Hand-over note: floor jack for a tool wholesaler that supplies garages and breakdown vans

The wholesaler wants a wheeled floor jack that lifts one corner or one end of a car or van so that stands can go under it. They expect to take 20,000 a year.

What they need:
- Rated load three short tons (2,722 kg) at every height.
- It must go under jacking points 150 mm from the floor and lift them to at least 450 mm.
- Jacking pads are up to 70 mm across and come at any angle. The pad's seat must stay level within 3 degrees through the lift.
- One person works it by a hand lever with no more than 400 N. They would like a full lift in 40 strokes.
- It must refuse to lift more than 125% of its rating.
- The user lowers the car slowly from the lever, without reaching under the car.
- It rolls on concrete, also under load, and can be steered into place.
- Without its lever it stows in a van locker 750 mm long and 410 mm wide. The lever may be 750 mm long in use, and must come apart to fit a 450 mm drawer.
- Mass no more than 36 kg, as it is lifted into vans.
- Floors are wet, oily and salty in winter; -10 to 40 °C.
- Fasteners, and any seals and bearings, in standard metric sizes, so that garages can repair it.

Price: they will pay about 130 euros ex works. Above that they stay with their present supplier.

The maker is a general lifting-equipment firm. It has machining, welding, sheet and plate work, heat treatment, painting and assembly in house. It buys from foundries, die casters, forges, extruders, plastics and rubber moulders, spring makers, platers and the usual stockists of bearings, hydraulics and electrical parts.

## Design

## What the lift asks of one hand

Three short tons is 26.7 kN. Raising it from 150 to 450 mm takes 8 kJ. A hand pushing 400 N on a 750 mm lever through 65 degrees gives at most 340 J a stroke. A plain screw, at about 30% efficiency, would need 27 kJ, or 79 strokes at full effort. Hydraulics lose far less, hold the load on a closed valve, and can be limited by pressure. I take a hand pump and a ram.

## Getting 300 mm of lift out of 150 mm of height

A vertical ram would need at least three telescopic stages to fit under the car. A swinging arm with the ram lying flat needs one.

The arm's pivot is 133 mm above the floor, the arm is 360 mm long, and the saddle's lugs stand 57 mm above its nose pin. The height is 190 + 360 sin(angle): 132 mm at -9.3 degrees and 500 mm at 59.6. A 300 mm arm with the same swing would stop at 449 mm.

The arm turns 69 degrees, so a saddle fixed to it would tip the car off. Two levelling links, also 360 mm between centres, make a parallelogram with the arm. The saddle turns on a stub for pads at any angle. It also moves back by up to 178 mm on its arc, so the jack has to roll under load.

The ram lies under the arm. Behind the pivot, the 146 mm by which cylinder and nut stand out of the valve block would take the length from 661 to over 800 mm, too long for the locker.

## Ram force and where it goes

At the lowest position the saddle rises 4.52 mm for each millimetre of ram travel, so the ram pushes 26.7 × 4.52 = 121 kN. On a 45 mm bore that is 76 MPa, or about 83 with pin friction. A 40 mm bore would need 96 MPa before friction, which is harder still on the seals.

The block must pass this thrust to the frame. One M10 screw a side, with a stress area of 58 mm², would see over 1,000 MPa in shear. Instead the block's ends push on thrust pads welded inside the side plates; the screws only hold it there. When the overload valve opens at 90 MPa, the thrust is 143 kN, and each pad's edge, 8 by about 75 mm, bears 119 MPa.

The arm shaft takes the ram's push and the pull at the arm's nose, together 147 kN with the rated load central. In 8 mm of plate round a 25 mm shaft that is about 367 MPa, and 551 under a 150% proof load, which leaves the plate's S700MC a margin of only 1.27 on yield. A welded boss doubles the thickness and halves the pressure.

The arm is a 6 mm channel closed by a 4 mm belly plate, so that a load on the saddle's side doesn't twist it. Two 8 mm ears carry the drag links' pins, 90 mm from the pivot.

## Pump, lever and stroke count

The lever joins to 679 mm and parts into pieces of 330 and 394 mm. It stands in a cast yoke whose crank, 32 mm long, drives a 10 mm plunger through 34 mm. The plunger needs 83 × 78.5 = 6.5 kN. That is 209 N m at the yoke and 305 N at the grip, 0.685 m away; I estimate 330 N with the pump's own friction.

Each stroke moves the ram 1.68 mm, so its 101 mm takes 60 strokes. Forty would need a plunger of 12.2 mm and about 495 N. An 11 mm plunger gives 50 strokes at about 400 N: still a miss, with nothing left for worn seals. I keep 10 mm. A second, larger plunger for the unloaded approach would add a bore and valves, and the price rules it out.

## Lowering from a lever that swings

A knob on the block would make the user bend down to the frame. Here the lever twists a shaft in the yoke, and two coarse star gears pass the turn to the release stem. They mesh on the yoke's pivot axis, so they stay engaged through its 65 degree swing. With 14 and 10 teeth, 257 degrees at the lever gives the stem one full turn. Its 20 degree needle on a 1 mm pitch opens gradually. The stem's thread is left-hand, so that clockwise at the lever shuts the valve.

## Wheels

With a central load each front wheel carries up to 11.7 kN. At 15.5 mm from the plate that bends the axle's 19.9 mm journal to 234 MPa. S355 would take that, but 42CrMo4 leaves more in hand for kerbs. Casters steer the rear; each carries up to 6.5 kN at full height. They stand outside the plates, and their wheels pass the plates by about 1.5 mm when they swivel.

## Making 20,000 a year

- Side plates and ears are blanked from S700MC, pads and bosses from S355, and all are welded; their pivot holes are then reamed, bored or tapped. Holes stay at least as wide as the plate is thick.
- The arm, carrier and caster forks are blanked and bent; brackets and saddle are drawn, with generous radii.
- The valve block is one 42CrMo4 forging cooled in air, with straight drillings from outside. It replaces separate valve bodies and their joints, which serves the price.
- Yoke and wheels are sand cast, with draft and machining stock.
- Links and drag links are laser cut; bolts and caster stems are cold headed.
- Ram and plunger are hardened, ground and chromed.

Frame parts are powder coated; many of the small steel parts are zinc plated.

## Bought parts

Seals, balls, plugs, circlips, nuts, spring pins, caster bearings (51304) and the strainer are catalogue items in metric sizes.

## Order of assembly

Build the power unit on the valve block. Weld and paint arm and plates. Pin trunnion, drag links and carrier to the arm, then pin the ram to the trunnion and hook on the return springs. Put in the plunger, fill, bleed and set the overload valve. Add yoke and levelling links. Set the far side plate on, put in front axle and tie rod, close the near plate and push the arm shaft through. Then each side gets its block screw, front wheel, nuts and yoke bolt, and last its caster.

## Check against the brief

The changes named below aren't in the model yet; those to strength, overload valve, lowering speed, seals and mass hold up its release.

- Rated load: missed. The pump has 8% in hand at the lowest position. In S355, plates and ears would have a margin of about 1.3 on yield, and a 150% proof load would yield their most stressed edges; so they are of S700MC, which gives 1.3 × 700 / 355 = 2.6. My rough estimates put the block's ends, the pads' lower tips and the arm's weld at the pivot tube in doubt, the first two below the rated load. Block, pads and weld must be enlarged until they hold 150% by calculation, which adds mass. A proof load on the first sample must then settle this.
- Height: met. 132 mm at the lugs when lowered; at the top 500 mm, and 486 on the saddle's floor.
- Pads: met. The saddle's flat floor is 79 mm across, and it turns all round.
- Level: met for a central load, since the linkage is a true parallelogram; its pins' play, about 0.5 mm over the 28 mm between arm and links at the lowest position, tilts the saddle by 1 degree of the 3 allowed. With the rated load on the front lug, the saddle's 1 mm of end play allows about 1 degree, and I expect 0.8 more as the nose eyes bed in. The pins' play adds to that, about 2.8 in all, so the end play must be cut and this case is to be tested.
- Hand force: met by calculation, about 330 N at worst.
- Strokes: missed, 60 against 40. The wholesaler must say whether 60 will do, or 50 at a harder push: with the shorter arm named under mass, an 11 mm plunger takes about 330 × 1.1² × 325 / 360 = 360 N.
- Overload: missed above about 280 mm. The valve opens at 108% at the lowest, but the linkage's ratio falls from 4.5 to 2.8, so the same pressure lifts 108 × 4.52 / 2.79 = 175% at the top. The rising arm must ease the valve's spring, to keep it below 125% at every height; how has to be worked out, and adds cost. For the 325 mm arm named under mass, the valve must start from 90 × 325 / 360 = 81 MPa, as 90 would let 120% up from the lowest position.
- Lowering from the lever: met in layout, missed in speed. A full turn opens 2.1 mm² at the needle; 76 MPa drives about 0.5 litres a second through that, and the rated load would fall at over 1 m/s. The release passage needs a throttle, whose bore has to be worked out; then the speed is to be tested.
- Rolling and steering: met in layout. A hard kerb blow on a front wheel and the caster stem's 0.2 mm of play in its bearing are to be tested.
- Locker: met. 661 mm long, 700 with the socket pressed back, and 369 mm wide with the caster wheels turned out.
- Lever: met, 679 mm joined, longest piece 394 mm.
- Mass: missed, about 42 kg by estimate against 36. Strength in arm, links and pins took it. The arm must come down to 325 mm, which still lifts to 176 + 325 × 0.862 = 456 mm on the saddle's floor, enough if bending under load takes less than 6 mm, and side plates, ears, arm, links and carrier, about 18 kg together, must all get thinner, the last three in S700MC too. Side plates and ears alone, about 9.5 kg, would save only 9.5 × 3 / 8 = 3.6 kg at 5 mm, the least that holds 150%; how thin the others can be, and whether that gets down to 36 kg, has to be worked out.
- Wet, salt and cold: to be tested, with the seal between reservoir and tank nut. Trunnion, drag links, ear pins, return springs and plunger head are only blackened, which salt soon rusts; they need zinc or paint.
- Standard spares: met for bearings, nuts, screws and circlips. Missed for the seals of piston and plunger, until some for 81 MPa are found in standard metric sizes. Link bolts, yoke bolts and caster stems are special parts, with standard metric threads.
- Price: not costed; that must be done against the 130 euros before release. The single-speed pump, one-piece valve block, blanked release gears and unguided trunnion serve it.

The unguided trunnion puts up to 8 kN across the ram; the load and wear on the ram's guide in the tank nut have yet to be calculated. The piston's U-cup and the plunger's O-ring work at about twice their catalogue pressure, even with backup rings, so they are wearing parts. A failed U-cup drops the car, so both need seals rated for the 81 MPa at which the reset valve opens. The plunger sits only 9 mm deep in its head, with a cross pin; that joint needs an endurance test.

design.py (build123d, millimetres) builds the pieces and their assembly, and ends with product, the parts list, where each made piece names the folder of its shop programs. Part 1 of 2:

FILE: design.py
"""Three-ton hydraulic trolley jack: x runs forward from the arm's pivot, z up from the floor."""
from math import acos, asin, atan2, cos, degrees, hypot, radians, sin, sqrt, tan

from build123d import *


RATED = 26700  # newtons: three short tons
PRESSURE = 900  # bar, at which the overload valve opens; the rated load takes 760 at the lowest, and 830 with friction
SIDES = (-1, 1)  # near, far
PLAY = 0.1  # off the diameter of a pin that turns
# DIN 471 circlips: groove, thickness, lug, back, eye, gap
CIRCLIPS = {12: (11.5, 1, 3.3, 1.8, 1.7, 3.3), 20: (19, 1.2, 4, 2.6, 2, 3.6)}

# Frame; here and below, an outline is a list of corners (x, z, radius)
INSIDE, PLATE_T = 86, 8
OUTSIDE = INSIDE + PLATE_T
PIVOT_Z, YOKE_X = 133, -97
PLATE = [(-164, 23, 10), (475, 23, 8), (475, 67, 8), (-6, 156, 30), (-127, 156, 5), (-164, 100, 10)]
AXLE_X, AXLE_D, PIN_D = 452, 22, 20
WHEEL_D, WHEEL_W = 90, 30
WHEEL_Y, WHEEL_PLAY = OUTSIDE + 0.5, 1
TIE_X, TIE_Z, TIE_D, TIE_END = -143, 60, 14, 32
PAD_X, PAD_Y = -107, INSIDE - PLATE_T  # where the thrust pads meet the block
PAD = [(PAD_X, 18, 4), (PAD_X, 110, 6), (-82, 117, 12), (-82, 148, 14), (-117, 148, 14), (-136, 90, 20), (-157, 72, 10), (-157, 48, 10), (-123, 18, 8)]
BOSS = [(-23, 20, 18), (-23, -24, 20), (32, -24, 16), (32, 13, 14)]  # about the arm's pivot
SCREW_X, SCREW_Z, SCREW_HOLE = -96, 53, 11  # it holds the block against the pad, and leaves the plate whole where the pad pushes

# Casters
CASTER_X, CASTER_Y, BRACKET_Z, BRACKET_T, BRACKET_R = -66, OUTSIDE + 46, 91, 4, 9
BRACKET_ROOT, BRACKET_NOSE, BRACKET_REACH, BRACKET_CORNER = 50, 39, 36, 30
SKIRT_ROOT, SKIRT_NOSE, SWIVEL_HOLE = 34, 21, 12.2
CASTER_D, CASTER_W, TRAIL, RIVET_D, SLEEVE_D = 55, 30, 16, 8, 12
RACE_BORE, RACE_D, RACE_H = 20, 47, 18  # thrust bearing 51304: the trail lies inside its ball circle
FORK_T, FORK_R, FORK_HALF, CROWN = 5, 5, 21, 22
FORK_HOLE = RACE_BORE + 2 * PLAY  # punched, and 0.4 over the headed stem
SLEEVE_L = 2 * (FORK_HALF - FORK_T) - 0.5  # it slips in between the pressed legs, which close on it as the rivet is set
FORK_Z = BRACKET_Z - BRACKET_T - RACE_H
FORK_DROP = FORK_Z - CASTER_D / 2
FORK_LEG = [(-CROWN, 0), (-CROWN, -15, 6), (1, -55, 14), (30, -55, 12), (30, -34, 12), (CROWN, -17, 6), (CROWN, 0)]
SWIVEL_GRIP, SWIVEL_END, SWIVEL_HEAD = RACE_H + FORK_T + 0.3, 22, (24, 4)
DRIVER_SLOT = (2, 3)  # in the tips of caster stems and link bolts, to hold them while their nuts go on

# Lift arm, levelling links, carrier and saddle
ARM_L, ARM_ANGLE = 360, 22
SHEET_T, BEND_R = 6, 8
ARM_HALF, ARM_TAPER, ARM_TOP = 72, 3.5, 20
ARM_REAR, ARM_NOSE, WEB_END, LIP = 20.6, 381, 331, 2
ARM_CORNER, NOSE_RAKE = BEND_R + SHEET_T, 3  # the nose's edge falls back across the bend, to pass under the carrier's top
TONGUE_X, TONGUE_HALF = 14.6, 55  # the web's rear edge, welded to the pivot tube
HEEL = [(-27, 0, 3), (-27, -36, 20), (-57, -66, 25), (-57, -114, 26)]  # of flanges and ears, from the pivot tube round the ear pin
FLANGE = [(ARM_REAR, ARM_TOP), (ARM_REAR, 0), *HEEL, (150, -88, 150), (245, -49, 200), (332, -29, 60),
          (ARM_NOSE + 11, -29, 12), (ARM_NOSE + 11, -10, 8), (ARM_NOSE, ARM_TOP - ARM_CORNER), (ARM_NOSE, ARM_TOP)]
TUBE_D, SHAFT_D, TUBE_HALF, NUT_END = 40, 25, PAD_Y - 0.5, 25
BULKHEAD_X, BULKHEAD_TOP, BULKHEAD_FOOT, NOTCH = 136, ARM_TOP - SHEET_T, -76, TUBE_D / 2 + 0.2
BELLY_T, BELLY_R, BELLY_Z, BELLY_SLOPE, BELLY_END = 4, 4, -66, 14, WEB_END - 5  # its upper face at the bulkhead, and the back of its lip
EAR_R, EAR_LAG, EAR_Y = 90, 20, 38.5
EAR = [(BULKHEAD_X, BULKHEAD_TOP), (NOTCH, BULKHEAD_TOP), (NOTCH, 0), *HEEL, (38, -102, 60), (82, -44, 48), (BULKHEAD_X, -44)]
LINK_X, LINK_Z, LINK_W, LINK_T, LINK_FLAT, LINK_BEND_R = 58, -38, 40, 10, 40, 20
LINK_GRIP, LINK_BOLT_HEAD = 7.2, (25.5, 3.3)  # countersunk, to pass the arm's flange
CARRIER_HALF, CARRIER_TOP, CARRIER_REAR, CARRIER_FRONT, CARRIER_R = 60, 35, -21, 77, 12
CHEEK = [(CARRIER_REAR, CARRIER_TOP), (CARRIER_REAR, -25, 14), (4, -25, 25), (51, -58, 16),
         (CARRIER_FRONT, -58, 16), (CARRIER_FRONT, CARRIER_TOP)]
LINK_Y = INSIDE - 0.5 - LINK_T / 2
LINK_WASHER_T = 4  # between carrier and link: it keeps the link outside the nose pin's end
LINK_SPACER = LINK_WASHER_T + 0.5
LINK_CRANK = LINK_Y - (CARRIER_HALF + LINK_SPACER + LINK_T / 2)
SADDLE_X, SADDLE_D, SADDLE_BASE, SADDLE_H, SADDLE_T, SADDLE_R = 24, 120, 100, 22, 8, 8
LUG_W, LUG_H, SADDLE_TURN = 28, 5, -28
STUB_D, STUB_GRIP = 24, SADDLE_T + PLATE_T + 1

# Drive from the ram to the arm; its pins are packed with moly grease
DRAG_L, DRAG_T, DRAG_WAIST, DRAG_Y, DRAG_EYE = 140, 10, 22, EAR_Y + PLATE_T + 0.5, 10
EAR_PIN_D, EAR_PIN_BIG, EAR_PIN_L, EAR_LOCK = 30, 34, 35.5, 25  # in double shear, between ear and flange
TRUNNION, TRUNNION_HALF, TRUNNION_NECK, JOURNAL_D, TIP_D, TIP_L = 40, 33, (36, 32), 28, 18, 14
CROSS_PIN_D, CROSS_PIN_L, CROSS_PIN_AT = 5, 40, 8
POST_D, POST_L, POST_Y, POST_X, POST_IN = 8, (25, 40), 26, (-9, 4), (16, 15)  # in the block, in the trunnion
RETURN_D, RETURN_WIRE, RETURN_Z = 22, 2.8, (103, 95)

# Power unit, about the point where the ram's axis leaves the block's front face
BLOCK_X, RAM_Z, BLOCK_T, TOP = -85, 54, 50, 44  # the links lean up to 4.5 degrees off the ram, which puts 8 kN across it at mid stroke and 5 kN at the top
BLOCK = [(INSIDE + 4, TOP + 4, 8), (INSIDE + 4, -34, 8), (62, -39, 20)]  # half of the forging, at its parting
COLLAR_D, COLLAR_H, POCKET, POCKET_AT, REBATE_Y = 91, 12, (26, 40, 21), (60, 10), PAD_Y - 0.5
FLOOR, RECESS, PILOT_D, PILOT_L = -21, 4, 55, 10
BORE, CYLINDER_D, CYLINDER_L, FINE = 45, 58, 151, 1.5  # M58 x 1.5 at both ends
THREAD_CORE = CYLINDER_D - 1.08 * FINE
MOUTH_D, MOUTH_L, VENT_D, VENT_AT = 46.5, 20, 3, 18  # the vents lie all round the mouth, where no seal touches: the rod side is part of the reservoir
TANK_D, TANK_WALL, FILLER_D, FILLER_AT = 75, 1.5, 8, 44
NUT_SKIRT, NUT_SKIRT_D, NUT_SPIGOT, NUT_L, NUT_AF, NUT_HEX = 15, 70, 10, 28, 46, 14
TANK_L = FLOOR + CYLINDER_L + NUT_SPIGOT - RECESS - 0.3  # with end play: both its seals are radial
RAM_D, RAM_L, RAM_IN = 30, 132, 16
PISTON_L, PISTON_NOSE, PISTON_LAND, SKIRT_D, SEAL_D, SEAL_AT, SEAL_H, SEAL_BACKUP = 50, 26, 27, 43, 35, 14, 7, 1.5
PUMP_AT, CHECK_AT, OVERLOAD_AT = (-39, 53), (-36, 24), (-37, -26)
PLUNGER_D, PLUNGER_OUT, PLUNGER_FLATS, GLAND_GROOVE_D, GLAND_GROOVE, BACKUP_T = 10, 70, (8, 18), 13.2, (8, 12), 1.3
GALLERY_D, GALLERY_AT, DRAIN_X, RELEASE_AT, PASSAGE, STRAINER_D, STRAINER_L = 8, (-37, -12), -33, 4.5, 5, 6, 10
SUCTION_AT, DELIVERY_AT, DRAIN_AT = (22, -25.5), (18, -2), (-30.5, 14)
SUCTION_BALL, DELIVERY_BALL, OVERLOAD_BALL, GALLERY_BALL, WEIGHT_L = 9, 13, 3.5, 9, 26
SUCTION_SEAT, DELIVERY_SEAT = (10.2, 61, 7), (14.5, 49, 10.2)  # chamber, its depth, the hole under it
RELEASE_SEAT, OVERLOAD_PORT, GALLERY_SEAT = (11, 33, 4), (12.5, 43, 7), (10.5, 16, GALLERY_D)
ORIFICE, ORIFICE_L, ORIFICE_AF = 2, 8, 4  # the overload ball sits in the socket of a drilled plug
FOLLOWER_T, OVERLOAD_D, OVERLOAD_WIRE, OVERLOAD_L, OVERLOAD_LIFT, ADJUSTER_L = 3, 12, 2.4, 18, 1, 10
RING_T, PLUG_L, GALLERY_PLUG_L, GLAND_IN, GLAND_AF, GLAND_H = 1.5, 12, 10, 12, 22, 9
STEM_D, STEM_THREAD, STEM_PITCH, STEM_NECK, NEEDLE = 10, 12, 1, 9.5, 20  # a slender needle on a fine thread meters the lowering

# Yoke and release gears, about the yoke's pivot
MODULE, DRIVE_TEETH, DRIVEN_TEETH, GEAR_T, GEAR_FLATS, GEAR_STUD = 4, 14, 10, 3, 7.5, 10.5
TOOTH = [(-5.5, 2.7), (0, 2.7), (4, 1.2)]  # height over the pitch circle, half thickness: thin, to mesh at any tilt
SOCKET_X, RELEASE_X = MODULE * DRIVE_TEETH / 2, YOKE_X - MODULE * DRIVEN_TEETH / 2 - BLOCK_X
SOCKET_D, SOCKET_LIP, SOCKET_BASE, SOCKET_TOP, SOCKET_MOUTH = 42, 47, 17, 121, 39
SOCKET_BORE, SOCKET_FLOOR, SOCKET_SCREW_Z, SOCKET_BOSS = 22.5, 36, 47, 29.5
YOKE_HALF, HOLLOW_HALF, YOKE_PIN_D, YOKE_PIN_L, YOKE_BOLT_HEAD = PAD_Y - 0.5, 71, 12, 38, (24, 10)
YOKE_STOCK, SPOT_FACE = 1.5, 20  # milled off the sides, the screw's boss and the socket's underside
YOKE_MIDDLE = [(7, 66, 4), (46, 66, 10), (54, 44, 12), (54, -49, 6), (10.3, -49, 4), (10.3, -19, 3), (-19, -19, 14), (-19, 19, 14), (7, 19, 3)]
YOKE_SIDE = [(9, 41, 3), (25, 41, 5), (27, 30, 12), (27, -45, 4), (12.3, -45, 3), (12.3, -16, 5), (-16, -16, 12), (-16, 16, 12), (9, 16, 5)]
HOLLOW_MIDDLE = [(-48, 58, 3), (40, 58, 6), (46.5, 42, 8), (46.5, -14, 2), (72, -14, 3), (72, -63, 3), (-48, -63, 3)]
HOLLOW_SIDE = [(-45, 37, 3), (20, 37, 4), (23.5, 28, 8), (23.5, -16, 3), (69, -16, 3), (69, -60, 3), (-45, -60, 3)]
CRANK, CRANK_ANGLE, SWING, PUMP_PIN_D, PUMP_PIN_L = 32, 40, 65, 10, 40
ROLLER_D, ROLLER_L, PUMP_LUG, LUG_GAP = 16, 20, 7, 22
LUG_ROOTS = [(38, -13), (38, 36), (32, 49), (10, 49), (10, 32, 10)], [(28, -13), (28, 32)]  # the inner one runs up into the roof
YOKE_WEB = [(10, 0), (50, 0), (37, 38), (10, 38)]  # in plan
PUMP_PIN = (-CRANK * cos(radians(CRANK_ANGLE)), CRANK * sin(radians(CRANK_ANGLE)))
PUMP_STROKE = PUMP_PIN[1] + CRANK * sin(radians(SWING - CRANK_ANGLE))
HEAD_W, HEAD_H, HEAD_REAR, HEAD_FRONT, HEAD_SLOT, SLOT_END, HEAD_SEAT = 16, 35, -18, 11, ROLLER_D + 0.2, -5.2, 9
HEAD_PIN_D, HEAD_PIN_Z = 3, HEAD_SEAT / 2  # a spring pin, flush across head and plunger
JAW = PIVOT_Z + PUMP_PIN[1] - ROLLER_D / 2 - PUMP_STROKE - RAM_Z - TOP
RELEASE_SHAFT_D, TANG_T, TANG_H, YOKE_THREAD_L = 12, 6, 8, 19.5
COIL_R, COIL_WIRE, COIL_PITCH, COIL_TURNS, COIL_Y, ARBOR_D = 14, 4, 4.2, 7, -38.5, 20
LEG_ANGLES, LEG_LENGTHS = (35, 68), (38.1, 25.4)  # onto the block, onto the yoke

# Handle
HANDLE_D, HANDLE_WALL, LOWER_WALL, LOWER_L, UPPER_L = 22, 2, 3, 310, 343
DRIVE_PLUG_L, HANDLE_SPIGOT, JOINT_L, JOINT_SCREW_AT, JOINT_COLLAR = 20, 20, 45, 32, 4
GRIP_L, GRIP_WALL = 64, 2
LOWER_AT, UPPER_AT = (66, -140), (32, -196)


def turned(x, z, angle):
    """A point of the side view, turned nose-up about the origin."""
    a = radians(angle)
    return x * cos(a) - z * sin(a), x * sin(a) + z * cos(a)


def arm_angle(trunnion_x):
    """The arm's slope, from the triangle of pivot, ear pin and trunnion."""
    drop = PIVOT_Z - RAM_Z
    span = hypot(trunnion_x, drop)
    return degrees(atan2(trunnion_x, drop) - acos((EAR_R**2 + span**2 - DRAG_L**2) / (2 * EAR_R * span))) + EAR_LAG


def drag_slope(arm_slope):
    """The drag links' slope, from the ear pins to the trunnion."""
    return degrees(asin((RAM_Z - PIVOT_Z - turned(*EAR_PIN, arm_slope)[1]) / DRAG_L))


def cone(d, small=0):
    """Depth of a drill's 118 degree point between two diameters."""
    return (d - small) / 2 / tan(radians(59))


def seat_depth(seat, ball=0):
    """How far a valve seat's edge lies under the block's face, or the centre of the ball that lies on it."""
    chamber, depth, hole = seat
    return depth + cone(chamber, hole) - (sqrt(ball**2 - hole**2) / 2 if ball else 0)


def arm_inside(x):
    """Half the width of a plate that is welded between the arm's flanges at x."""
    return ARM_HALF - SHEET_T - x * tan(radians(ARM_TAPER)) - 0.3


EAR_PIN = turned(0, -EAR_R, -EAR_LAG)
EAR_X, EAR_Z = turned(*EAR_PIN, ARM_ANGLE)
NOSE_X, NOSE_Z = turned(ARM_L, 0, ARM_ANGLE)
TRUNNION_X = EAR_X + sqrt(DRAG_L**2 - (PIVOT_Z + EAR_Z - RAM_Z) ** 2)
RAM_HOME = BLOCK_X + FLOOR + PISTON_L + RAM_L + TRUNNION / 2
RAM_STROKE = CYLINDER_L - PISTON_L  # until the piston meets the tank nut, and the overload valve opens
RAM_OUT = TRUNNION_X - RAM_HOME
RAM_STEP = PUMP_STROKE * (PLUNGER_D / BORE) ** 2  # for each stroke of the handle
LOWEST, HIGHEST = arm_angle(RAM_HOME) - ARM_ANGLE, arm_angle(RAM_HOME + RAM_STROKE) - ARM_ANGLE
RETURN_FROM, RETURN_TO = Vector(BLOCK_X + POST_X[0], 0, RETURN_Z[0]), Vector(TRUNNION_X + POST_X[1], 0, RETURN_Z[1])
HOOK = (POST_D + RETURN_WIRE) / 2 + 0.1  # each hook goes round its post
RETURN_L = (RETURN_TO - RETURN_FROM).length + 2 * HOOK
STEM_Z = RAM_Z + TOP - seat_depth(RELEASE_SEAT)
STEM_COLLAR = RAM_Z + TOP + RING_T - GLAND_IN - STEM_PITCH - STEM_Z  # meets the gland after one turn
STEM_GEAR = PIVOT_Z - GEAR_T / 2 - 0.5 - STEM_Z  # a little low, since it rises with the stem
ORIFICE_Z = TOP - OVERLOAD_PORT[1] - 0.5
FOLLOWER_Z = ORIFICE_Z - 0.6 * ORIFICE_AF + (sqrt(OVERLOAD_BALL**2 - ORIFICE**2) + OVERLOAD_BALL) / 2
UP, DOWN, AHEAD, BACK, FAR, NEAR = (0, 0, 1), (0, 0, -1), (1, 0, 0), (-1, 0, 0), (0, 1, 0), (0, -1, 0)


def hole(at, along, d, depth, **more):
    """A drilled hole; more: tap, pitch, tap_depth, ream, countersink."""
    return dict(at=at, along=along, d=d, depth=depth, **more)


def in_line(at, along, *steps, **thread):
    """Ever smaller holes (diameter, depth from the face); the first is tapped."""
    return [hole(at, along, *steps[0], **thread), *[hole(at, along, *step) for step in steps[1:]]]


def gallery(x, z, side, end):
    """A cross drilling from the block's side to end, measured from the middle; a ball and a screw shut it."""
    return in_line((x, side * REBATE_Y, z), (0, -side, 0), GALLERY_SEAT[:2], (GALLERY_D, REBATE_Y - end), tap=12, pitch=FINE, tap_depth=13)


GALLERIES = [(*GALLERY_AT, 1, -1), (*GALLERY_AT, -1, -1),  # pump, check valves and overload valve, drilled from both sides
             (DRAIN_X, DRAIN_AT[1], -1, 5)]  # release and overload valves to the return
PUMP_BORE = hole((*PUMP_AT, TOP), DOWN, PLUNGER_D - 0.2, PLUNGER_OUT + 2, ream=PLUNGER_D)
BLOCK_HOLES = [  # no drill reaches further than ten times its diameter from the face where its chuck stops
    *[h for g in GALLERIES for h in gallery(*g)],
    *in_line((*CHECK_AT, TOP), DOWN, DELIVERY_SEAT[:2], SUCTION_SEAT[:2], (SUCTION_SEAT[2], TOP - SUCTION_AT[1]), tap=16, pitch=FINE, tap_depth=15),
    hole((RELEASE_X, 0, TOP), DOWN, 14.5, GLAND_IN + 3.5, tap=16, pitch=FINE, tap_depth=GLAND_IN + 1),
    *in_line((RELEASE_X, 0, TOP), DOWN, RELEASE_SEAT[:2], (RELEASE_SEAT[2], TOP - RELEASE_AT), tap=STEM_THREAD, pitch=STEM_PITCH, tap_depth=27.5, left=True),
    hole((*OVERLOAD_AT, TOP), DOWN, *OVERLOAD_PORT[:2], tap=14, pitch=FINE, tap_depth=25.5),
    hole((*OVERLOAD_AT, TOP), DOWN, OVERLOAD_PORT[2], TOP - GALLERY_AT[1] + 2, tap=8, pitch=1, tap_depth=56),
    hole((RECESS, *SUCTION_AT), BACK, PASSAGE, RECESS - CHECK_AT[0] + 1, tap=STRAINER_D, tap_depth=STRAINER_L + 2),  # suction
    hole((RECESS, *DRAIN_AT), BACK, PASSAGE, RECESS - DRAIN_X),  # return to the reservoir
    hole((FLOOR, *DELIVERY_AT), BACK, PASSAGE, FLOOR - CHECK_AT[0]),  # delivery to the cylinder
    hole((FLOOR, 0, RELEASE_AT), BACK, RELEASE_SEAT[2] - 0.5, FLOOR - RELEASE_X),  # cylinder to the release valve
    *[hole((POST_X[0], s * POST_Y, TOP), DOWN, POST_D, POST_IN[0] + 1) for s in SIDES],
    *[hole((SCREW_X - BLOCK_X, s * INSIDE, SCREW_Z - RAM_Z), (0, -s, 0), 8.5, 22, tap=10, tap_depth=19) for s in SIDES],
]
YOKE_HOLES = [
    hole((SOCKET_X, 0, SOCKET_TOP), DOWN, SOCKET_BORE, SOCKET_TOP - SOCKET_FLOOR, countersink=SOCKET_MOUTH),
    hole((SOCKET_X, 0, SOCKET_TOP), DOWN, RELEASE_SHAFT_D - 0.2, SOCKET_TOP - SOCKET_BASE + 2, ream=RELEASE_SHAFT_D),
    hole((SOCKET_X - SOCKET_BOSS, 0, SOCKET_SCREW_Z), AHEAD, 6.8, 26, tap=8, tap_depth=23),
    *[hole((0, s * YOKE_HALF, 0), (0, -s, 0), YOKE_PIN_D - 0.2, 45, ream=YOKE_PIN_D) for s in SIDES],
    hole((PUMP_PIN[0], HOLLOW_HALF, PUMP_PIN[1]), NEAR, PUMP_PIN_D - 0.2, 39, ream=PUMP_PIN_D - 0.03),
]
TRUNNION_HOLES = [
    hole((-TRUNNION / 2, 0, 0), AHEAD, TIP_D, TIP_L + 0.5),
    hole((CROSS_PIN_AT - TRUNNION / 2, TRUNNION / 2, 0), NEAR, CROSS_PIN_D, TRUNNION + 1),
    *[hole((POST_X[1], TRUNNION / 2, s * POST_Y), NEAR, POST_D, POST_IN[1] + 1) for s in SIDES],
]

CYLINDER_HOLES = [hole((*turned(CYLINDER_D / 2, 0, a), CYLINDER_L - VENT_AT), (*turned(-1, 0, a), 0), VENT_D, 8) for a in range(30, 360, 60)]


# Features that many pieces share

def outline(corners):
    """A face through corners (x, y) or (x, y, radius)."""
    with BuildSketch() as face:
        with BuildLine():
            FilletPolyline(*[c[:2] for c in corners], radius=[c[2] if c[2:] else 0 for c in corners], close=True)
        make_face()
    return face.sketch


def stepped(start, *steps, mode=Mode.ADD):
    """Revolves steps (diameter, up to z), or cones (diameter, up to z, diameter there), about z."""
    points = [(0, start)]
    for d, z, *end in steps:
        points += [(d / 2, points[-1][1]), ((end[0] if end else d) / 2, z)]
    with BuildSketch(Plane.XZ) as half:
        Polygon(*dict.fromkeys([*points, (0, points[-1][1])]), align=None)
    revolve(half.sketch.faces(), Axis.Z, mode=mode)


def prism(af, z0, z1, mode=Mode.ADD):
    """A hexagon on the z axis."""
    with BuildSketch(Plane.XY.offset(z0)) as face:
        RegularPolygon(af / 2, 6, major_radius=False)
    extrude(face.sketch, z1 - z0, dir=UP, mode=mode)

def drill(holes):
    for h in holes:
        steps = [(h.get("ream", h["d"]), h["depth"]), (h["d"], h["depth"] + cone(h["d"]), 0)]
        if "tap" in h:
            steps.insert(0, (h["tap"], h["tap_depth"]))
        if "countersink" in h:
            steps.insert(0, (h["countersink"], (h["countersink"] - h["d"]) / 2, h["d"]))
        with BuildPart(mode=Mode.PRIVATE) as bit:
            stepped(0, *steps)
        add(Plane(h["at"], z_dir=h["along"]) * bit.part, mode=Mode.SUBTRACT)


def pierce(d, *centres):
    """Round holes in the open sketch."""
    with Locations(*centres):
        Circle(d / 2, mode=Mode.SUBTRACT)


def clip_end(d, z, play=PLAY):
    """Steps of a pin's end that takes a DIN 471 circlip at z."""
    groove, t, *_ = CIRCLIPS[d]
    return (d - play, z), (groove, z + t + 0.1), (d - play, z + 2.5), (d - play, z + 3, d - 1)


def thread_end(d, pitch, z0, z1):
    """Steps of a threaded end with its relief and chamfer."""
    return (d - 1.5 * pitch, z0 + 2 * pitch), (d, z1 - 0.75 * pitch), (d, z1, d - 1.5 * pitch)


def channel(side, half, t, r):
    """An inverted U along x, whose legs have the outline side."""
    top, reach = side[0][1], 200
    with BuildPart() as u:
        with BuildSketch(Plane.YZ):
            with Locations((0, top - reach)):
                RectangleRounded(2 * half, 2 * reach, r + t)
                RectangleRounded(2 * (half - t), 2 * (reach - t), r, mode=Mode.SUBTRACT)
        extrude(amount=400, both=True)
        with BuildSketch(Plane.XZ):
            add(outline(side))
        extrude(amount=half, both=True, mode=Mode.INTERSECT)
    return u.part


# Frame and wheels

def make_side_plate():
    with BuildPart() as plate:
        with BuildSketch():
            add(outline(PLATE))
            pierce(SHAFT_D, (0, PIVOT_Z))
            pierce(16, (YOKE_X, PIVOT_Z))  # M16 x 1.5
            pierce(16.2, (LINK_X, PIVOT_Z + LINK_Z))
            pierce(PIN_D, (AXLE_X, WHEEL_D / 2))
            pierce(SCREW_HOLE, (TIE_X, TIE_Z), (SCREW_X, SCREW_Z))
        extrude(amount=PLATE_T)
    return plate.part


def make_thrust_pad():  # takes the block's thrust, is held in by the tie rod, and doubles the yoke bolt's thread
    with BuildPart() as pad:
        with BuildSketch():
            add(outline(PAD))
            pierce(16, (YOKE_X, PIVOT_Z))  # M16 x 1.5
            pierce(SCREW_HOLE, (TIE_X, TIE_Z))
        extrude(amount=PLATE_T)
    return pad.part


def make_pivot_boss():  # doubles the plate where the arm shaft bears
    with BuildPart() as boss:
        with BuildSketch():
            add(outline(BOSS))
            pierce(SHAFT_D, (0, 0))
        extrude(amount=PLATE_T)
    return boss.part


def bracket_form(inset):
    """The drawn shape of the caster bracket, outside (0) or inside (its thickness)."""
    back, lean = OUTSIDE - CASTER_Y, (BRACKET_ROOT - BRACKET_NOSE) / (BRACKET_REACH + CASTER_Y - OUTSIDE)
    wide, nose = BRACKET_ROOT + 30 * lean - inset * hypot(1, lean), BRACKET_NOSE + inset * (lean - hypot(1, lean))
    with BuildPart() as form:
        with BuildSketch(Plane.XY.offset(-inset)):
            corner = (BRACKET_REACH - inset, BRACKET_CORNER - inset)
            add(outline([(-wide, back - 30), (wide, back - 30), (nose, *corner), (-nose, *corner)]))
        extrude(amount=2 * SKIRT_ROOT, dir=DOWN)
        fillet(form.faces().sort_by(Axis.Z)[-1].edges().sort_by(Axis.Y)[1:], BRACKET_R + BRACKET_T - inset)
    return form.part


def make_caster_bracket():
    with BuildPart() as bracket:
        add(bracket_form(0))
        add(bracket_form(BRACKET_T), mode=Mode.SUBTRACT)
        with BuildSketch(Plane.YZ):
            root = OUTSIDE - CASTER_Y
            Polygon((root, 1), (root, -SKIRT_ROOT), (BRACKET_REACH + 1, -SKIRT_NOSE), (BRACKET_REACH + 1, 1), align=None)
        extrude(amount=2 * BRACKET_ROOT, both=True, mode=Mode.INTERSECT)
        Hole(SWIVEL_HOLE / 2)
    return bracket.part


def make_front_axle():
    with BuildPart() as axle:
        stepped(0, (AXLE_D, INSIDE), *clip_end(PIN_D, WHEEL_Y + WHEEL_W + WHEEL_PLAY + 3))
        mirror(about=Plane.XY)
    return axle.part


def make_tie_rod():
    with BuildPart() as rod:
        stepped(0, (TIE_D, PAD_Y), *thread_end(10, 1.5, PAD_Y, PAD_Y + TIE_END))
        mirror(about=Plane.XY)
    return rod.part


def wheel_casting(d, w, hub, r, floors):
    edge = d / 2 - w / 2 * tan(radians(1.5))
    with BuildPart() as wheel:
        with BuildSketch(Plane.XZ):
            add(outline([(0, -w / 2), (hub / 2, -w / 2), (hub / 2 + 1, 1 - w / 2), (edge, 1 - w / 2, r), (d / 2, 0), (edge, w / 2, r), (0, w / 2)]))
            for side, floor in floors:
                add(outline([(hub / 2, side * w / 2), (edge - r, side * w / 2), (edge - r - 1, floor, 3), (hub / 2 + 1, floor, 3)]), mode=Mode.SUBTRACT)
        revolve(axis=Axis.Z)
    return wheel.part


def front_wheel_casting(floors=((-1, 7),)):
    return wheel_casting(WHEEL_D, WHEEL_W, 32, 6, floors)


def make_front_wheel():
    with BuildPart() as wheel:
        add(front_wheel_casting())
        Hole(PIN_D / 2)
    return wheel.part


def caster_wheel_casting():
    return wheel_casting(CASTER_D, CASTER_W, 21, 5, [(s, 3 * s) for s in SIDES])


def make_caster_wheel():
    with BuildPart() as wheel:
        add(caster_wheel_casting())
        Hole(SLEEVE_D / 2 + 1.5 * PLAY)
    return wheel.part


def make_caster_sleeve():  # the wheel runs on it, and it keeps the fork's legs apart when the rivet is set
    return sleeve(SLEEVE_D, RIVET_D + 2 * PLAY, SLEEVE_L)


def make_caster_fork():
    with BuildPart() as fork:
        add(channel(FORK_LEG, FORK_HALF, FORK_T, FORK_R))
        Hole(FORK_HOLE / 2)
        with BuildSketch(Plane.XZ):
            with Locations((TRAIL, -FORK_DROP)):
                Circle(RIVET_D / 2 + PLAY)
        extrude(amount=FORK_HALF, both=True, mode=Mode.SUBTRACT)
    return fork.part


def slotted_bolt(start, *steps):
    with BuildPart() as bolt:
        stepped(start, *steps)
        with Locations((0, 0, steps[-1][1])):
            Box(PIN_D, DRIVER_SLOT[0], 2 * DRIVER_SLOT[1], mode=Mode.SUBTRACT)
    return bolt.part


def make_caster_stem():
    end = SWIVEL_GRIP + SWIVEL_END
    return slotted_bolt(-SWIVEL_HEAD[1], (SWIVEL_HEAD[0], 0), (RACE_BORE - 2 * PLAY, SWIVEL_GRIP), (12, end - 1), (12, end, 10))


# Lifting linkage

def make_arm_channel():
    with BuildPart(mode=Mode.PRIVATE) as side:  # one flange, square to its own bend
        add(Pos(0, -100) * channel(FLANGE, 100, SHEET_T, BEND_R))
        with Locations((WEB_END, -ARM_CORNER - LIP)):
            Box(100, 200, 200, align=(Align.MIN, Align.MAX, Align.CENTER), mode=Mode.SUBTRACT)
        bend = Plane((ARM_NOSE, -ARM_CORNER, ARM_TOP - ARM_CORNER), x_dir=FAR, z_dir=BACK)
        with BuildSketch(Plane(bend.origin + Vector(0, BEND_R / 2))):
            Rectangle(2 * NOSE_RAKE, ARM_CORNER, align=Align.MIN)
        sweep(path=bend * Edge.make_helix(4 * NOSE_RAKE, 1.25 * NOSE_RAKE, BEND_R, lefthand=True), is_frenet=True, mode=Mode.SUBTRACT)
        with BuildSketch(Plane.XZ):
            Circle(ARM_REAR)  # seat of the pivot tube
        extrude(amount=SHEET_T, mode=Mode.SUBTRACT)
    with BuildPart() as arm:
        add(Location((0, ARM_HALF, 0), (0, 0, -ARM_TAPER)) * side.part)
        with Locations((TONGUE_X, 0, ARM_TOP)):
            Box(20, TONGUE_HALF, SHEET_T, align=(Align.MIN, Align.MIN, Align.MAX))
        split(bisect_by=Plane.XZ, keep=Keep.BOTTOM)
        mirror(about=Plane.XZ)
        with BuildSketch(Plane.XZ):
            with Locations((ARM_L, 0)):
                Circle(PIN_D / 2)
            with Locations(EAR_PIN):
                Circle(EAR_PIN_BIG / 2)
        extrude(amount=INSIDE, both=True, mode=Mode.SUBTRACT)
    return arm.part


def make_bulkhead():  # hands the ears' moment on to the flanges
    half = arm_inside(BULKHEAD_X + SHEET_T)
    with BuildPart() as bulkhead:
        with BuildSketch():
            side = [(half, BULKHEAD_FOOT, 2), (half, BULKHEAD_TOP, BEND_R)]
            add(outline(side + [(-y, z, r) for y, z, r in side[::-1]]))
        extrude(amount=SHEET_T)
    return bulkhead.part


BELLY_FROM = BULKHEAD_X + SHEET_T
BELLY_KNEE = (BELLY_END - BELLY_FROM) / cos(radians(BELLY_SLOPE))
BELLY_BEND = BELLY_KNEE - BELLY_R * tan(radians(90 - BELLY_SLOPE) / 2)
BELLY_LIP = BULKHEAD_TOP - BELLY_Z - BELLY_KNEE * sin(radians(BELLY_SLOPE))
BELLY_HALF = arm_inside(BELLY_FROM + 1), arm_inside(BELLY_END + BELLY_T)


def make_belly_plate():  # closes the arm to a box, so that a load on the saddle's side doesn't twist it; its lip shuts the box's end
    with BuildPart() as belly:
        with BuildSketch(Plane.XZ):
            with BuildLine():
                knee = Vector(BELLY_KNEE, 0)
                FilletPolyline((0, 0), knee, knee + Vector(turned(BELLY_LIP, 0, 90 - BELLY_SLOPE)), radius=BELLY_R)
                offset(amount=BELLY_T, side=Side.RIGHT)
            make_face()
        extrude(amount=BELLY_HALF[0], both=True)
        with BuildSketch():
            side = [(0, BELLY_HALF[0]), (BELLY_BEND, BELLY_HALF[1]), (2 * BELLY_KNEE, BELLY_HALF[1])]
            add(outline(side + [(x, -y) for x, y in side[::-1]]))
        extrude(amount=2 * BELLY_LIP, both=True, mode=Mode.INTERSECT)
        fillet(belly.faces().sort_by(Axis.Z)[-1].edges().filter_by(lambda e: e.length < 2 * BELLY_T), BEND_R)
    return belly.part


NIPPLE_HOLE = hole((-TUBE_D / 2, 0, 0), AHEAD, 5, 14, tap=6, tap_depth=11)


def make_pivot_tube():
    with BuildPart() as tube:
        Cylinder(TUBE_D / 2, 2 * TUBE_HALF)
        Hole(SHAFT_D / 2)
        drill([NIPPLE_HOLE])
    return tube.part


def make_crank_ear():
    with BuildPart() as ear:
        with BuildSketch():
            add(outline(EAR))
            pierce(2 * NOTCH, (0, 0))
            pierce(EAR_PIN_D, EAR_PIN)
        extrude(amount=PLATE_T)
    return ear.part


def make_arm_shaft():
    with BuildPart() as shaft:
        stepped(0, (SHAFT_D - PLAY, OUTSIDE - 1), (SHAFT_D - PLAY, OUTSIDE, SHAFT_D - 1), (16, OUTSIDE + NUT_END - 1.5), (16, OUTSIDE + NUT_END, 13))
        mirror(about=Plane.XY)
    return shaft.part


LINK_HOLES = [hole((x, y + LINK_T / 2, 0), NEAR, PIN_D - 0.5, LINK_T + 2, ream=PIN_D, **more)
              for x, y, more in ((0, 0, {"countersink": LINK_BOLT_HEAD[0] + 1.5}), (ARM_L, LINK_CRANK, {}))]


def make_levelling_link():
    with BuildPart() as link:
        with BuildSketch():
            with BuildLine():
                FilletPolyline((-LINK_W, 0), (LINK_FLAT, 0), (ARM_L - LINK_FLAT, LINK_CRANK), (ARM_L + LINK_W, LINK_CRANK),
                               radius=LINK_BEND_R + LINK_T / 2)
            trace(line_width=LINK_T)
        extrude(amount=LINK_W, both=True)
        with BuildSketch(Plane.XZ):
            SlotCenterPoint((ARM_L / 2, 0), (ARM_L, 0), LINK_W)
        extrude(amount=2 * LINK_CRANK, both=True, mode=Mode.INTERSECT)
        drill(LINK_HOLES)
    return link.part


def make_link_bolt():
    (d, h), end = LINK_BOLT_HEAD, LINK_GRIP + PLATE_T + NUT_END + 1
    return slotted_bolt(-h, (d, 0.5 - h), (d, 0, PIN_D - 2 * PLAY), (PIN_D - 2 * PLAY, LINK_GRIP), (16, end - 1), (16, end, 14))


def make_saddle_carrier():
    with BuildPart() as carrier:
        add(channel(CHEEK, CARRIER_HALF, PLATE_T, CARRIER_R))
        with BuildSketch(Plane.XZ):
            with Locations((0, 0), (LINK_X, LINK_Z)):
                Circle(PIN_D / 2)
        extrude(amount=CARRIER_HALF, both=True, mode=Mode.SUBTRACT)
        with Locations((SADDLE_X, 0, CARRIER_TOP)):
            Hole(STUB_D / 2 + PLAY, PLATE_T)
    return carrier.part


NOSE_CLIP, LINK_CLIP = CARRIER_HALF + 0.5, CARRIER_HALF + LINK_SPACER + LINK_T + 0.6


def cross_pin(half):
    with BuildPart() as pin:
        stepped(0, *clip_end(PIN_D, half))
        mirror(about=Plane.XY)
    return pin.part


def make_nose_pin():
    return cross_pin(NOSE_CLIP)


def make_link_pin():
    return cross_pin(LINK_CLIP)


def saddle_form(inset):
    """The dish's outside (0) or inside (its thickness), drawn on past the rim."""
    flare = (SADDLE_D - SADDLE_BASE) / 2 / SADDLE_H
    foot = SADDLE_BASE / 2 + inset * (flare - hypot(1, flare))
    with BuildPart() as form:
        with BuildSketch(Plane.XZ):
            add(outline([(0, inset), (foot, inset, SADDLE_R + SADDLE_T - inset), (foot + flare * (2 * SADDLE_H - inset), 2 * SADDLE_H), (0, 2 * SADDLE_H)]))
        revolve(axis=Axis.Z)
    return form.part


def make_saddle():
    with BuildPart() as saddle:
        add(saddle_form(0))
        add(saddle_form(SADDLE_T), mode=Mode.SUBTRACT)
        split(bisect_by=Plane.XY.offset(SADDLE_H), keep=Keep.BOTTOM)
        with BuildSketch(Plane.XY.offset(SADDLE_H)):  # the rim is cut down between four lugs
            with GridLocations(SADDLE_D + LUG_W, SADDLE_D + LUG_W, 2, 2):
                Rectangle(SADDLE_D, SADDLE_D)
        extrude(amount=-LUG_H, taper=30, mode=Mode.SUBTRACT)
        Hole(STUB_D / 2)
    return saddle.part


def make_saddle_stub():  # its nut holds the saddle down when a load stands on one lug
    return make_turned(0, (STUB_D - PLAY, STUB_GRIP), *thread_end(16, 2, STUB_GRIP, STUB_GRIP + NUT_END))


def make_trunnion():
    end = DRAG_Y + DRAG_T
    with BuildPart() as trunnion:
        Box(TRUNNION, TRUNNION, 2 * TRUNNION_HALF)
        journal = JOURNAL_D - 1.5 * PLAY
        stepped(TRUNNION_HALF, (TRUNNION_NECK[0], DRAG_Y - 0.3, TRUNNION_NECK[1]), (journal, end - 0.5), (journal, end, journal - 1))
        mirror(about=Plane.XY)
        drill(TRUNNION_HOLES)
    return trunnion.part


DRAG_EYES = (0, EAR_PIN_D), (DRAG_L, JOURNAL_D)


def make_drag_link():
    with BuildPart() as link:
        with BuildSketch():
            Rectangle(DRAG_L, DRAG_WAIST, align=(Align.MIN, Align.CENTER))
            for x, d in DRAG_EYES:
                with Locations((x, 0)):
                    Circle(d / 2 + DRAG_EYE)
                pierce(d, (x, 0))
            fillet(edges().filter_by(GeomType.LINE).vertices(), 30)
        extrude(amount=DRAG_T)
    return link.part


EAR_PIN_STEP, EAR_PIN_FITS = DRAG_Y + DRAG_T + 0.3 - EAR_Y, (EAR_PIN_D - PLAY, EAR_PIN_BIG + 0.06)
EAR_PIN_HOLE = hole((0, EAR_PIN_BIG / 2, EAR_LOCK), NEAR, CROSS_PIN_D, EAR_PIN_BIG + 1)


def make_ear_pin():  # pressed into the flange; its shoulder holds the link, and a spring pin, driven across it inside the flange, secures it
    small, big = EAR_PIN_FITS
    with BuildPart() as pin:
        stepped(0, (small - 1, 0.5, small), (small, EAR_PIN_STEP), (big - 1, EAR_PIN_STEP + 1, big), (big, EAR_PIN_L))
        drill([EAR_PIN_HOLE])
    return pin.part


def sleeve(d, bore, length):
    with BuildPart() as tube:
        Cylinder(d / 2, length, align=(Align.CENTER, Align.CENTER, Align.MIN))
        Hole(bore / 2)
    return tube.part


def make_return_spring():
    r = (RETURN_D - RETURN_WIRE) / 2
    with BuildPart() as spring:
        add(Pos(0, 0, 1.7 * r) * sleeve(RETURN_D, RETURN_D - 2 * RETURN_WIRE, RETURN_L - 3.4 * r))
        with Locations((0, 0, r), (0, 0, RETURN_L - r)):
            Torus(r, RETURN_WIRE / 2, rotation=(90, 0, 0))
        stepped(0, (RETURN_D + 1, RETURN_L), mode=Mode.INTERSECT)
    return spring.part


# Power unit

def block_forging():
    with BuildPart() as forging:
        with BuildSketch(Plane.YZ.offset(-BLOCK_T / 2)):
            add(outline(BLOCK + [(-y, z, r) for y, z, r in BLOCK[::-1]]))
        extrude(amount=BLOCK_T / 2, both=True, taper=5)
        with BuildSketch(Plane.YZ):
            with Locations(*[(s * POCKET_AT[0], POCKET_AT[1]) for s in SIDES]):
                RectangleRounded(*POCKET[:2], 9)
        extrude(amount=-POCKET[2], taper=7, mode=Mode.SUBTRACT)
        fillet(forging.faces().filter_by(Axis.X).group_by(Axis.X)[-2].edges(), 5)
        fillet(forging.edges().group_by(Axis.X)[0] + forging.edges().group_by(Axis.X)[-1], 2.5)
        with BuildSketch(Plane.XY):  # the collar that takes cylinder and reservoir
            r, half = COLLAR_D / 2, BLOCK_T / 2
            add(outline([(-BLOCK_T, 0), (-BLOCK_T, r - 7, 3), (-half, r), (COLLAR_H, r - (half + COLLAR_H) * tan(radians(5)), 2), (COLLAR_H, 0)]))
        revolve(axis=Axis.X)
    return forging.part


TANK_GROOVES = (79, RECESS + 2, RECESS + 5.2), (68, 3.5, 7)  # in the block and on the nut, for O-rings 74 x 2.5 and 67 x 2.65


def bored_block():
    with BuildPart(mode=Mode.PRIVATE) as seat:
        stepped(FLOOR, (PILOT_D, FLOOR + PILOT_L - 2), (PILOT_D, FLOOR + PILOT_L, THREAD_CORE), (CYLINDER_D + 0.6, FLOOR + PILOT_L + 2.5),
                (CYLINDER_D, RECESS), (TANK_D + 0.4, TANK_GROOVES[0][1]), TANK_GROOVES[0][::2], (TANK_D + 0.4, COLLAR_H))
    with BuildPart() as block:
        add(block_forging())
        with Locations((0, 0, TOP)):  # top and ends are milled
            Box(2 * BLOCK_T, 2 * INSIDE, 3 * TOP, align=(Align.CENTER, Align.CENTER, Align.MAX), mode=Mode.INTERSECT)
        with Locations(*[(PAD_X - BLOCK_X, s * (REBATE_Y + 10), 0) for s in SIDES]):  # rebates for the thrust pads
            Box(BLOCK_T, 20, 3 * TOP, align=(Align.MAX, Align.CENTER, Align.CENTER), mode=Mode.SUBTRACT)
        add(Rot(0, 90, 0) * seat.part, mode=Mode.SUBTRACT)
    return block.part

def make_valve_block():
    with BuildPart() as block:
        add(bored_block())
        drill([PUMP_BORE, *BLOCK_HOLES])
        with Locations((*PUMP_AT, TOP - sum(GLAND_GROOVE) / 2)):  # for the plunger's seal
            Cylinder(GLAND_GROOVE_D / 2, GLAND_GROOVE[1] - GLAND_GROOVE[0], mode=Mode.SUBTRACT)
    return block.part


PILOT_GROOVE, RAM_GROOVE = (51.8, 2.3, 6.5), (35.2, 21, 25.2)  # O-rings 51 x 2 with a backup ring, and 29.5 x 3

def make_cylinder():  # it bottoms steel on steel in the block, and seals on its pilot
    pilot, mouth = PILOT_D - 0.05, CYLINDER_L - MOUTH_L
    with BuildPart() as cylinder:
        stepped(0, (pilot - 1, 1, pilot), (pilot, PILOT_GROOVE[1]), PILOT_GROOVE[::2], (pilot, PILOT_L), (pilot, PILOT_L + 1.5, CYLINDER_D),
                (CYLINDER_D, CYLINDER_L - 1), (CYLINDER_D, CYLINDER_L, CYLINDER_D - 2))
        stepped(0, (BORE, mouth - 2.5), (BORE, mouth, MOUTH_D), (MOUTH_D, CYLINDER_L), mode=Mode.SUBTRACT)
        drill(CYLINDER_HOLES)
    return cylinder.part


FILLER_HOLE = hole((0, TANK_D / 2, FILLER_AT), NEAR, FILLER_D, 5)
TANK_BORE = TANK_D - 2 * TANK_WALL


def make_reservoir():  # each end has a lead-in for its O-ring
    with BuildPart() as tank:
        stepped(0, (TANK_D - 1.4, 2, TANK_D), (TANK_D, TANK_L))
        stepped(0, (TANK_BORE, TANK_L - 2), (TANK_BORE, TANK_L, TANK_BORE + 1.4), mode=Mode.SUBTRACT)
        drill([FILLER_HOLE])
    return tank.part


def make_tank_nut():  # the ram's guide lies inside its O-ring, in the oil
    fit, groove = TANK_BORE - 0.7, TANK_GROOVES[1]
    with BuildPart() as nut:
        stepped(-NUT_SKIRT, (NUT_SKIRT_D, 0), (NUT_SKIRT_D, 2, fit), (fit, groove[1]), groove[::2], (fit, NUT_SPIGOT), (TANK_D, NUT_L - NUT_HEX))
        prism(NUT_AF, NUT_L - NUT_HEX, NUT_L)
        stepped(-NUT_SKIRT, (CYLINDER_D, -2 * FINE), (CYLINDER_D + 0.6, 0), (RAM_D + 1, 1, RAM_D), (RAM_D, RAM_GROOVE[1]), RAM_GROOVE[::2],
                (RAM_D, NUT_L), mode=Mode.SUBTRACT)
    return nut.part


RAM_HOLES = [hole((0, d / 2, z), NEAR, CROSS_PIN_D + 0.5, d + 1)  # loose on the cross pins, which only draw the ram home
             for d, z in ((RAM_D, -CROSS_PIN_AT), (TIP_D, RAM_L + CROSS_PIN_AT))]
PISTON_HOLE = hole((0, SKIRT_D / 2, PISTON_L - CROSS_PIN_AT), NEAR, CROSS_PIN_D, SKIRT_D + 1)


def make_ram():
    rod, tip = RAM_D - 0.06, TIP_D - PLAY
    with BuildPart() as ram:
        stepped(-RAM_IN, (rod - 2, 1 - RAM_IN, rod), (rod, RAM_L - 2), (rod, RAM_L, rod - 1.5), (tip, RAM_L + TIP_L - 1), (tip, RAM_L + TIP_L, tip - 2))
        drill(RAM_HOLES)
    return ram.part


def make_piston():
    with BuildPart() as piston:
        stepped(0, (PISTON_NOSE, 1.5), (37, 3.5, 39), (39, SEAL_AT - SEAL_H - SEAL_BACKUP - 0.5), (SEAL_D, SEAL_AT), (BORE - PLAY, PISTON_LAND), (SKIRT_D, PISTON_L))
        stepped(PISTON_L - RAM_IN, (RAM_D, PISTON_L), mode=Mode.SUBTRACT)
        drill([PISTON_HOLE])
    return piston.part


PLUNGER_HOLE, HEAD_HOLE = [hole((0, w / 2, HEAD_PIN_Z), NEAR, HEAD_PIN_D, w + 1) for w in (PLUNGER_D, HEAD_W)]


def make_plunger():  # when it is down, its tip is guided below the gallery, and the oil passes its flats
    d = PLUNGER_D - 0.03
    with BuildPart() as plunger:
        stepped(-PLUNGER_OUT, (d - 1, 1.5 - PLUNGER_OUT, d), (d, 0), (PLUNGER_D + 0.02, HEAD_SEAT - 0.5), (PLUNGER_D + 0.02, HEAD_SEAT, d - 0.5))
        flats(PLUNGER_FLATS[0], -PLUNGER_OUT, PLUNGER_FLATS[1] - PLUNGER_OUT)
        drill([PLUNGER_HOLE])
    return plunger.part


def make_plunger_head():  # the plunger is pressed to the bottom of its seat, under the roller's track, and cross pinned
    with BuildPart() as head:
        with Locations((HEAD_REAR, 0, 0)):
            Box(HEAD_FRONT - HEAD_REAR, HEAD_W, HEAD_H, align=(Align.MIN, Align.CENTER, Align.MIN))
        with BuildSketch(Plane.XZ):
            SlotCenterPoint((HEAD_FRONT, JAW + HEAD_SLOT / 2), (SLOT_END, JAW + HEAD_SLOT / 2), HEAD_SLOT)
        extrude(amount=HEAD_W, both=True, mode=Mode.SUBTRACT)
        stepped(0, (PLUNGER_D, HEAD_SEAT), mode=Mode.SUBTRACT)
        drill([HEAD_HOLE])
    return head.part


def make_pump_roller():
    return sleeve(ROLLER_D, PUMP_PIN_D + PLAY, ROLLER_L)


def gear_end(z):
    """Steps of a shaft's end with the gear's seat from z, and an M6 stud."""
    return (STEM_D - 0.05, z + GEAR_T - 0.2), *thread_end(6, 1, z + GEAR_T - 0.2, z + GEAR_T + GEAR_STUD)


def flats(across, z0, z1):
    """Two flats that face along y."""
    with Locations(*[(0, s * (across / 2 + 10), (z0 + z1) / 2) for s in SIDES]):
        Box(40, 20, abs(z1 - z0), mode=Mode.SUBTRACT)


STEM_GROOVE = (7.6, 35, 37.2)  # O-ring 7.5 x 1.5


def make_release_stem():
    seat, grow = RELEASE_SEAT[2], 2 * tan(radians(NEEDLE / 2))
    with BuildPart() as stem:
        stepped(-2, (seat - 2 * grow, 2 / grow, seat + 2), (seat + 2, STEM_NECK), (10, STEM_NECK + 1, STEM_THREAD), (STEM_THREAD, STEM_COLLAR),
                (STEM_D - 0.05, STEM_GROOVE[1]), STEM_GROOVE[::2], *gear_end(STEM_GEAR))
        flats(GEAR_FLATS - 2 * PLAY, STEM_GEAR, STEM_GEAR + GEAR_T)
    return stem.part


def make_gland_nut():
    with BuildPart() as gland:
        prism(GLAND_AF, -GLAND_H, 0)
        stepped(0, (14, 2.5), (16, GLAND_IN - 1), (16, GLAND_IN, 14))
        stepped(-GLAND_H, (STEM_D, GLAND_IN - 1.5), (STEM_D, GLAND_IN, STEM_D + 1), mode=Mode.SUBTRACT)  # with a lead-in for the stem's ring
    return gland.part


def make_follower():
    with BuildPart() as follower:
        stepped(0, (11, FOLLOWER_T), (6.5, FOLLOWER_T + OVERLOAD_L - OVERLOAD_LIFT))
    return follower.part


def make_overload_spring():
    return sleeve(OVERLOAD_D, OVERLOAD_D - 2 * OVERLOAD_WIRE, OVERLOAD_L)


# Yoke and release drive

def star_gear(teeth):
    pitch = MODULE * teeth / 2
    tooth = [(pitch + h, -w) for h, w in TOOTH] + [(pitch + h, w) for h, w in TOOTH[::-1]]
    radii = (1.5, 4, 1, 1, 4, 1.5)
    with BuildPart() as gear:
        with BuildSketch():
            add(outline([(*turned(*p, 360 * k / teeth), r) for k in range(teeth) for p, r in zip(tooth, radii)]))
            with BuildSketch(mode=Mode.SUBTRACT):
                Circle(STEM_D / 2 + PLAY)
                Rectangle(2 * STEM_D, GEAR_FLATS, mode=Mode.INTERSECT)
        extrude(amount=GEAR_T)
    return gear.part


def make_drive_gear():
    return star_gear(DRIVE_TEETH)


def make_driven_gear():
    return star_gear(DRIVEN_TEETH)


def yoke_loft(middle, side, half):
    with BuildPart() as body:
        for y, corners in ((-half, side), (0, middle), (half, side)):
            with BuildSketch(Plane.XZ.offset(y)):
                add(outline(corners))
        loft(ruled=True)
        fillet(body.faces().filter_by(Plane.XZ).edges(), 2.5)
    return body.part


def yoke_socket():
    with BuildPart() as socket:
        stepped(SOCKET_BASE - YOKE_STOCK, (SOCKET_D, SOCKET_TOP - 11), (SOCKET_D, SOCKET_TOP - 6, SOCKET_LIP), (SOCKET_LIP, SOCKET_TOP - 2), (SOCKET_LIP, SOCKET_TOP, 0))
    return Pos(SOCKET_X, 0, 0) * socket.part


def yoke_casting():
    with BuildPart() as yoke:
        add(yoke_loft(YOKE_MIDDLE, YOKE_SIDE, YOKE_HALF + YOKE_STOCK))
        add(yoke_loft(HOLLOW_MIDDLE, HOLLOW_SIDE, HOLLOW_HALF), mode=Mode.SUBTRACT)
        for y, root in zip((PUMP_AT[1] - LUG_GAP / 2, HOLLOW_HALF), LUG_ROOTS):  # lugs for the pump pin
            with BuildSketch(Plane.XZ.offset(-y)):
                add(outline([*root, (-37, 32, 11), (-37, 12, 11), (-9, -13, 12)]))
            extrude(amount=PUMP_LUG)
            fillet(yoke.edges(Select.NEW).filter_by(lambda e: e.length > 30), 2)
        with BuildSketch(Plane.YZ.offset(SOCKET_X)):  # window for the drive gear
            with Locations((0, -12)):
                RectangleRounded(69, 40, 5)
        extrude(amount=SOCKET_D, mode=Mode.SUBTRACT)
        add(yoke_socket())
        with BuildSketch(Plane.XY.offset(SOCKET_BASE - YOKE_STOCK)):  # web from the socket's foot to the inner lug: it takes the handle's torque across
            add(outline(YOKE_WEB))
        extrude(amount=PUMP_LUG, dir=UP)
        fillet(yoke.edges(Select.NEW), 2)
        with BuildSketch(Plane.YZ.offset(SOCKET_X)):  # boss for the handle's screw
            with Locations((0, SOCKET_SCREW_Z)):
                Circle(8)
        extrude(amount=-SOCKET_BOSS - YOKE_STOCK)
        with BuildSketch(Plane.XZ.offset(-COIL_Y)):  # arbor for the handle spring
            Circle(ARBOR_D / 2)
        extrude(amount=HOLLOW_HALF + COIL_Y)
    return yoke.part


YOKE_SPOTS = ((SOCKET_X - SOCKET_BOSS, 0, SOCKET_SCREW_Z), BACK), ((SOCKET_X, 0, SOCKET_BASE), DOWN)  # under the screw's head, over the shaft's circlip


def make_yoke():
    with BuildPart() as yoke:
        add(yoke_casting())
        Box(4 * SOCKET_TOP, 2 * YOKE_HALF, 4 * SOCKET_TOP, mode=Mode.INTERSECT)
        with BuildSketch(*[Plane(at, z_dir=out) for at, out in YOKE_SPOTS]):
            Circle(SPOT_FACE / 2)
        extrude(amount=2 * YOKE_STOCK, mode=Mode.SUBTRACT)
        drill(YOKE_HOLES)
    return yoke.part


def make_yoke_bolt():
    pin, end = YOKE_PIN_D - 2 * PLAY, YOKE_THREAD_L + YOKE_PIN_L
    af, head = YOKE_BOLT_HEAD
    with BuildPart() as bolt:
        prism(af, -head, 0)
        stepped(-head, (af, af / 16 - head, 1.2 * af), (1.2 * af, 0), mode=Mode.INTERSECT)
        stepped(0, (16, YOKE_THREAD_L), (pin, end - 1), (pin, end, 10))
    return bolt.part


SHAFT_HEAD = 2  # the handle stands on it, this far above the socket's floor
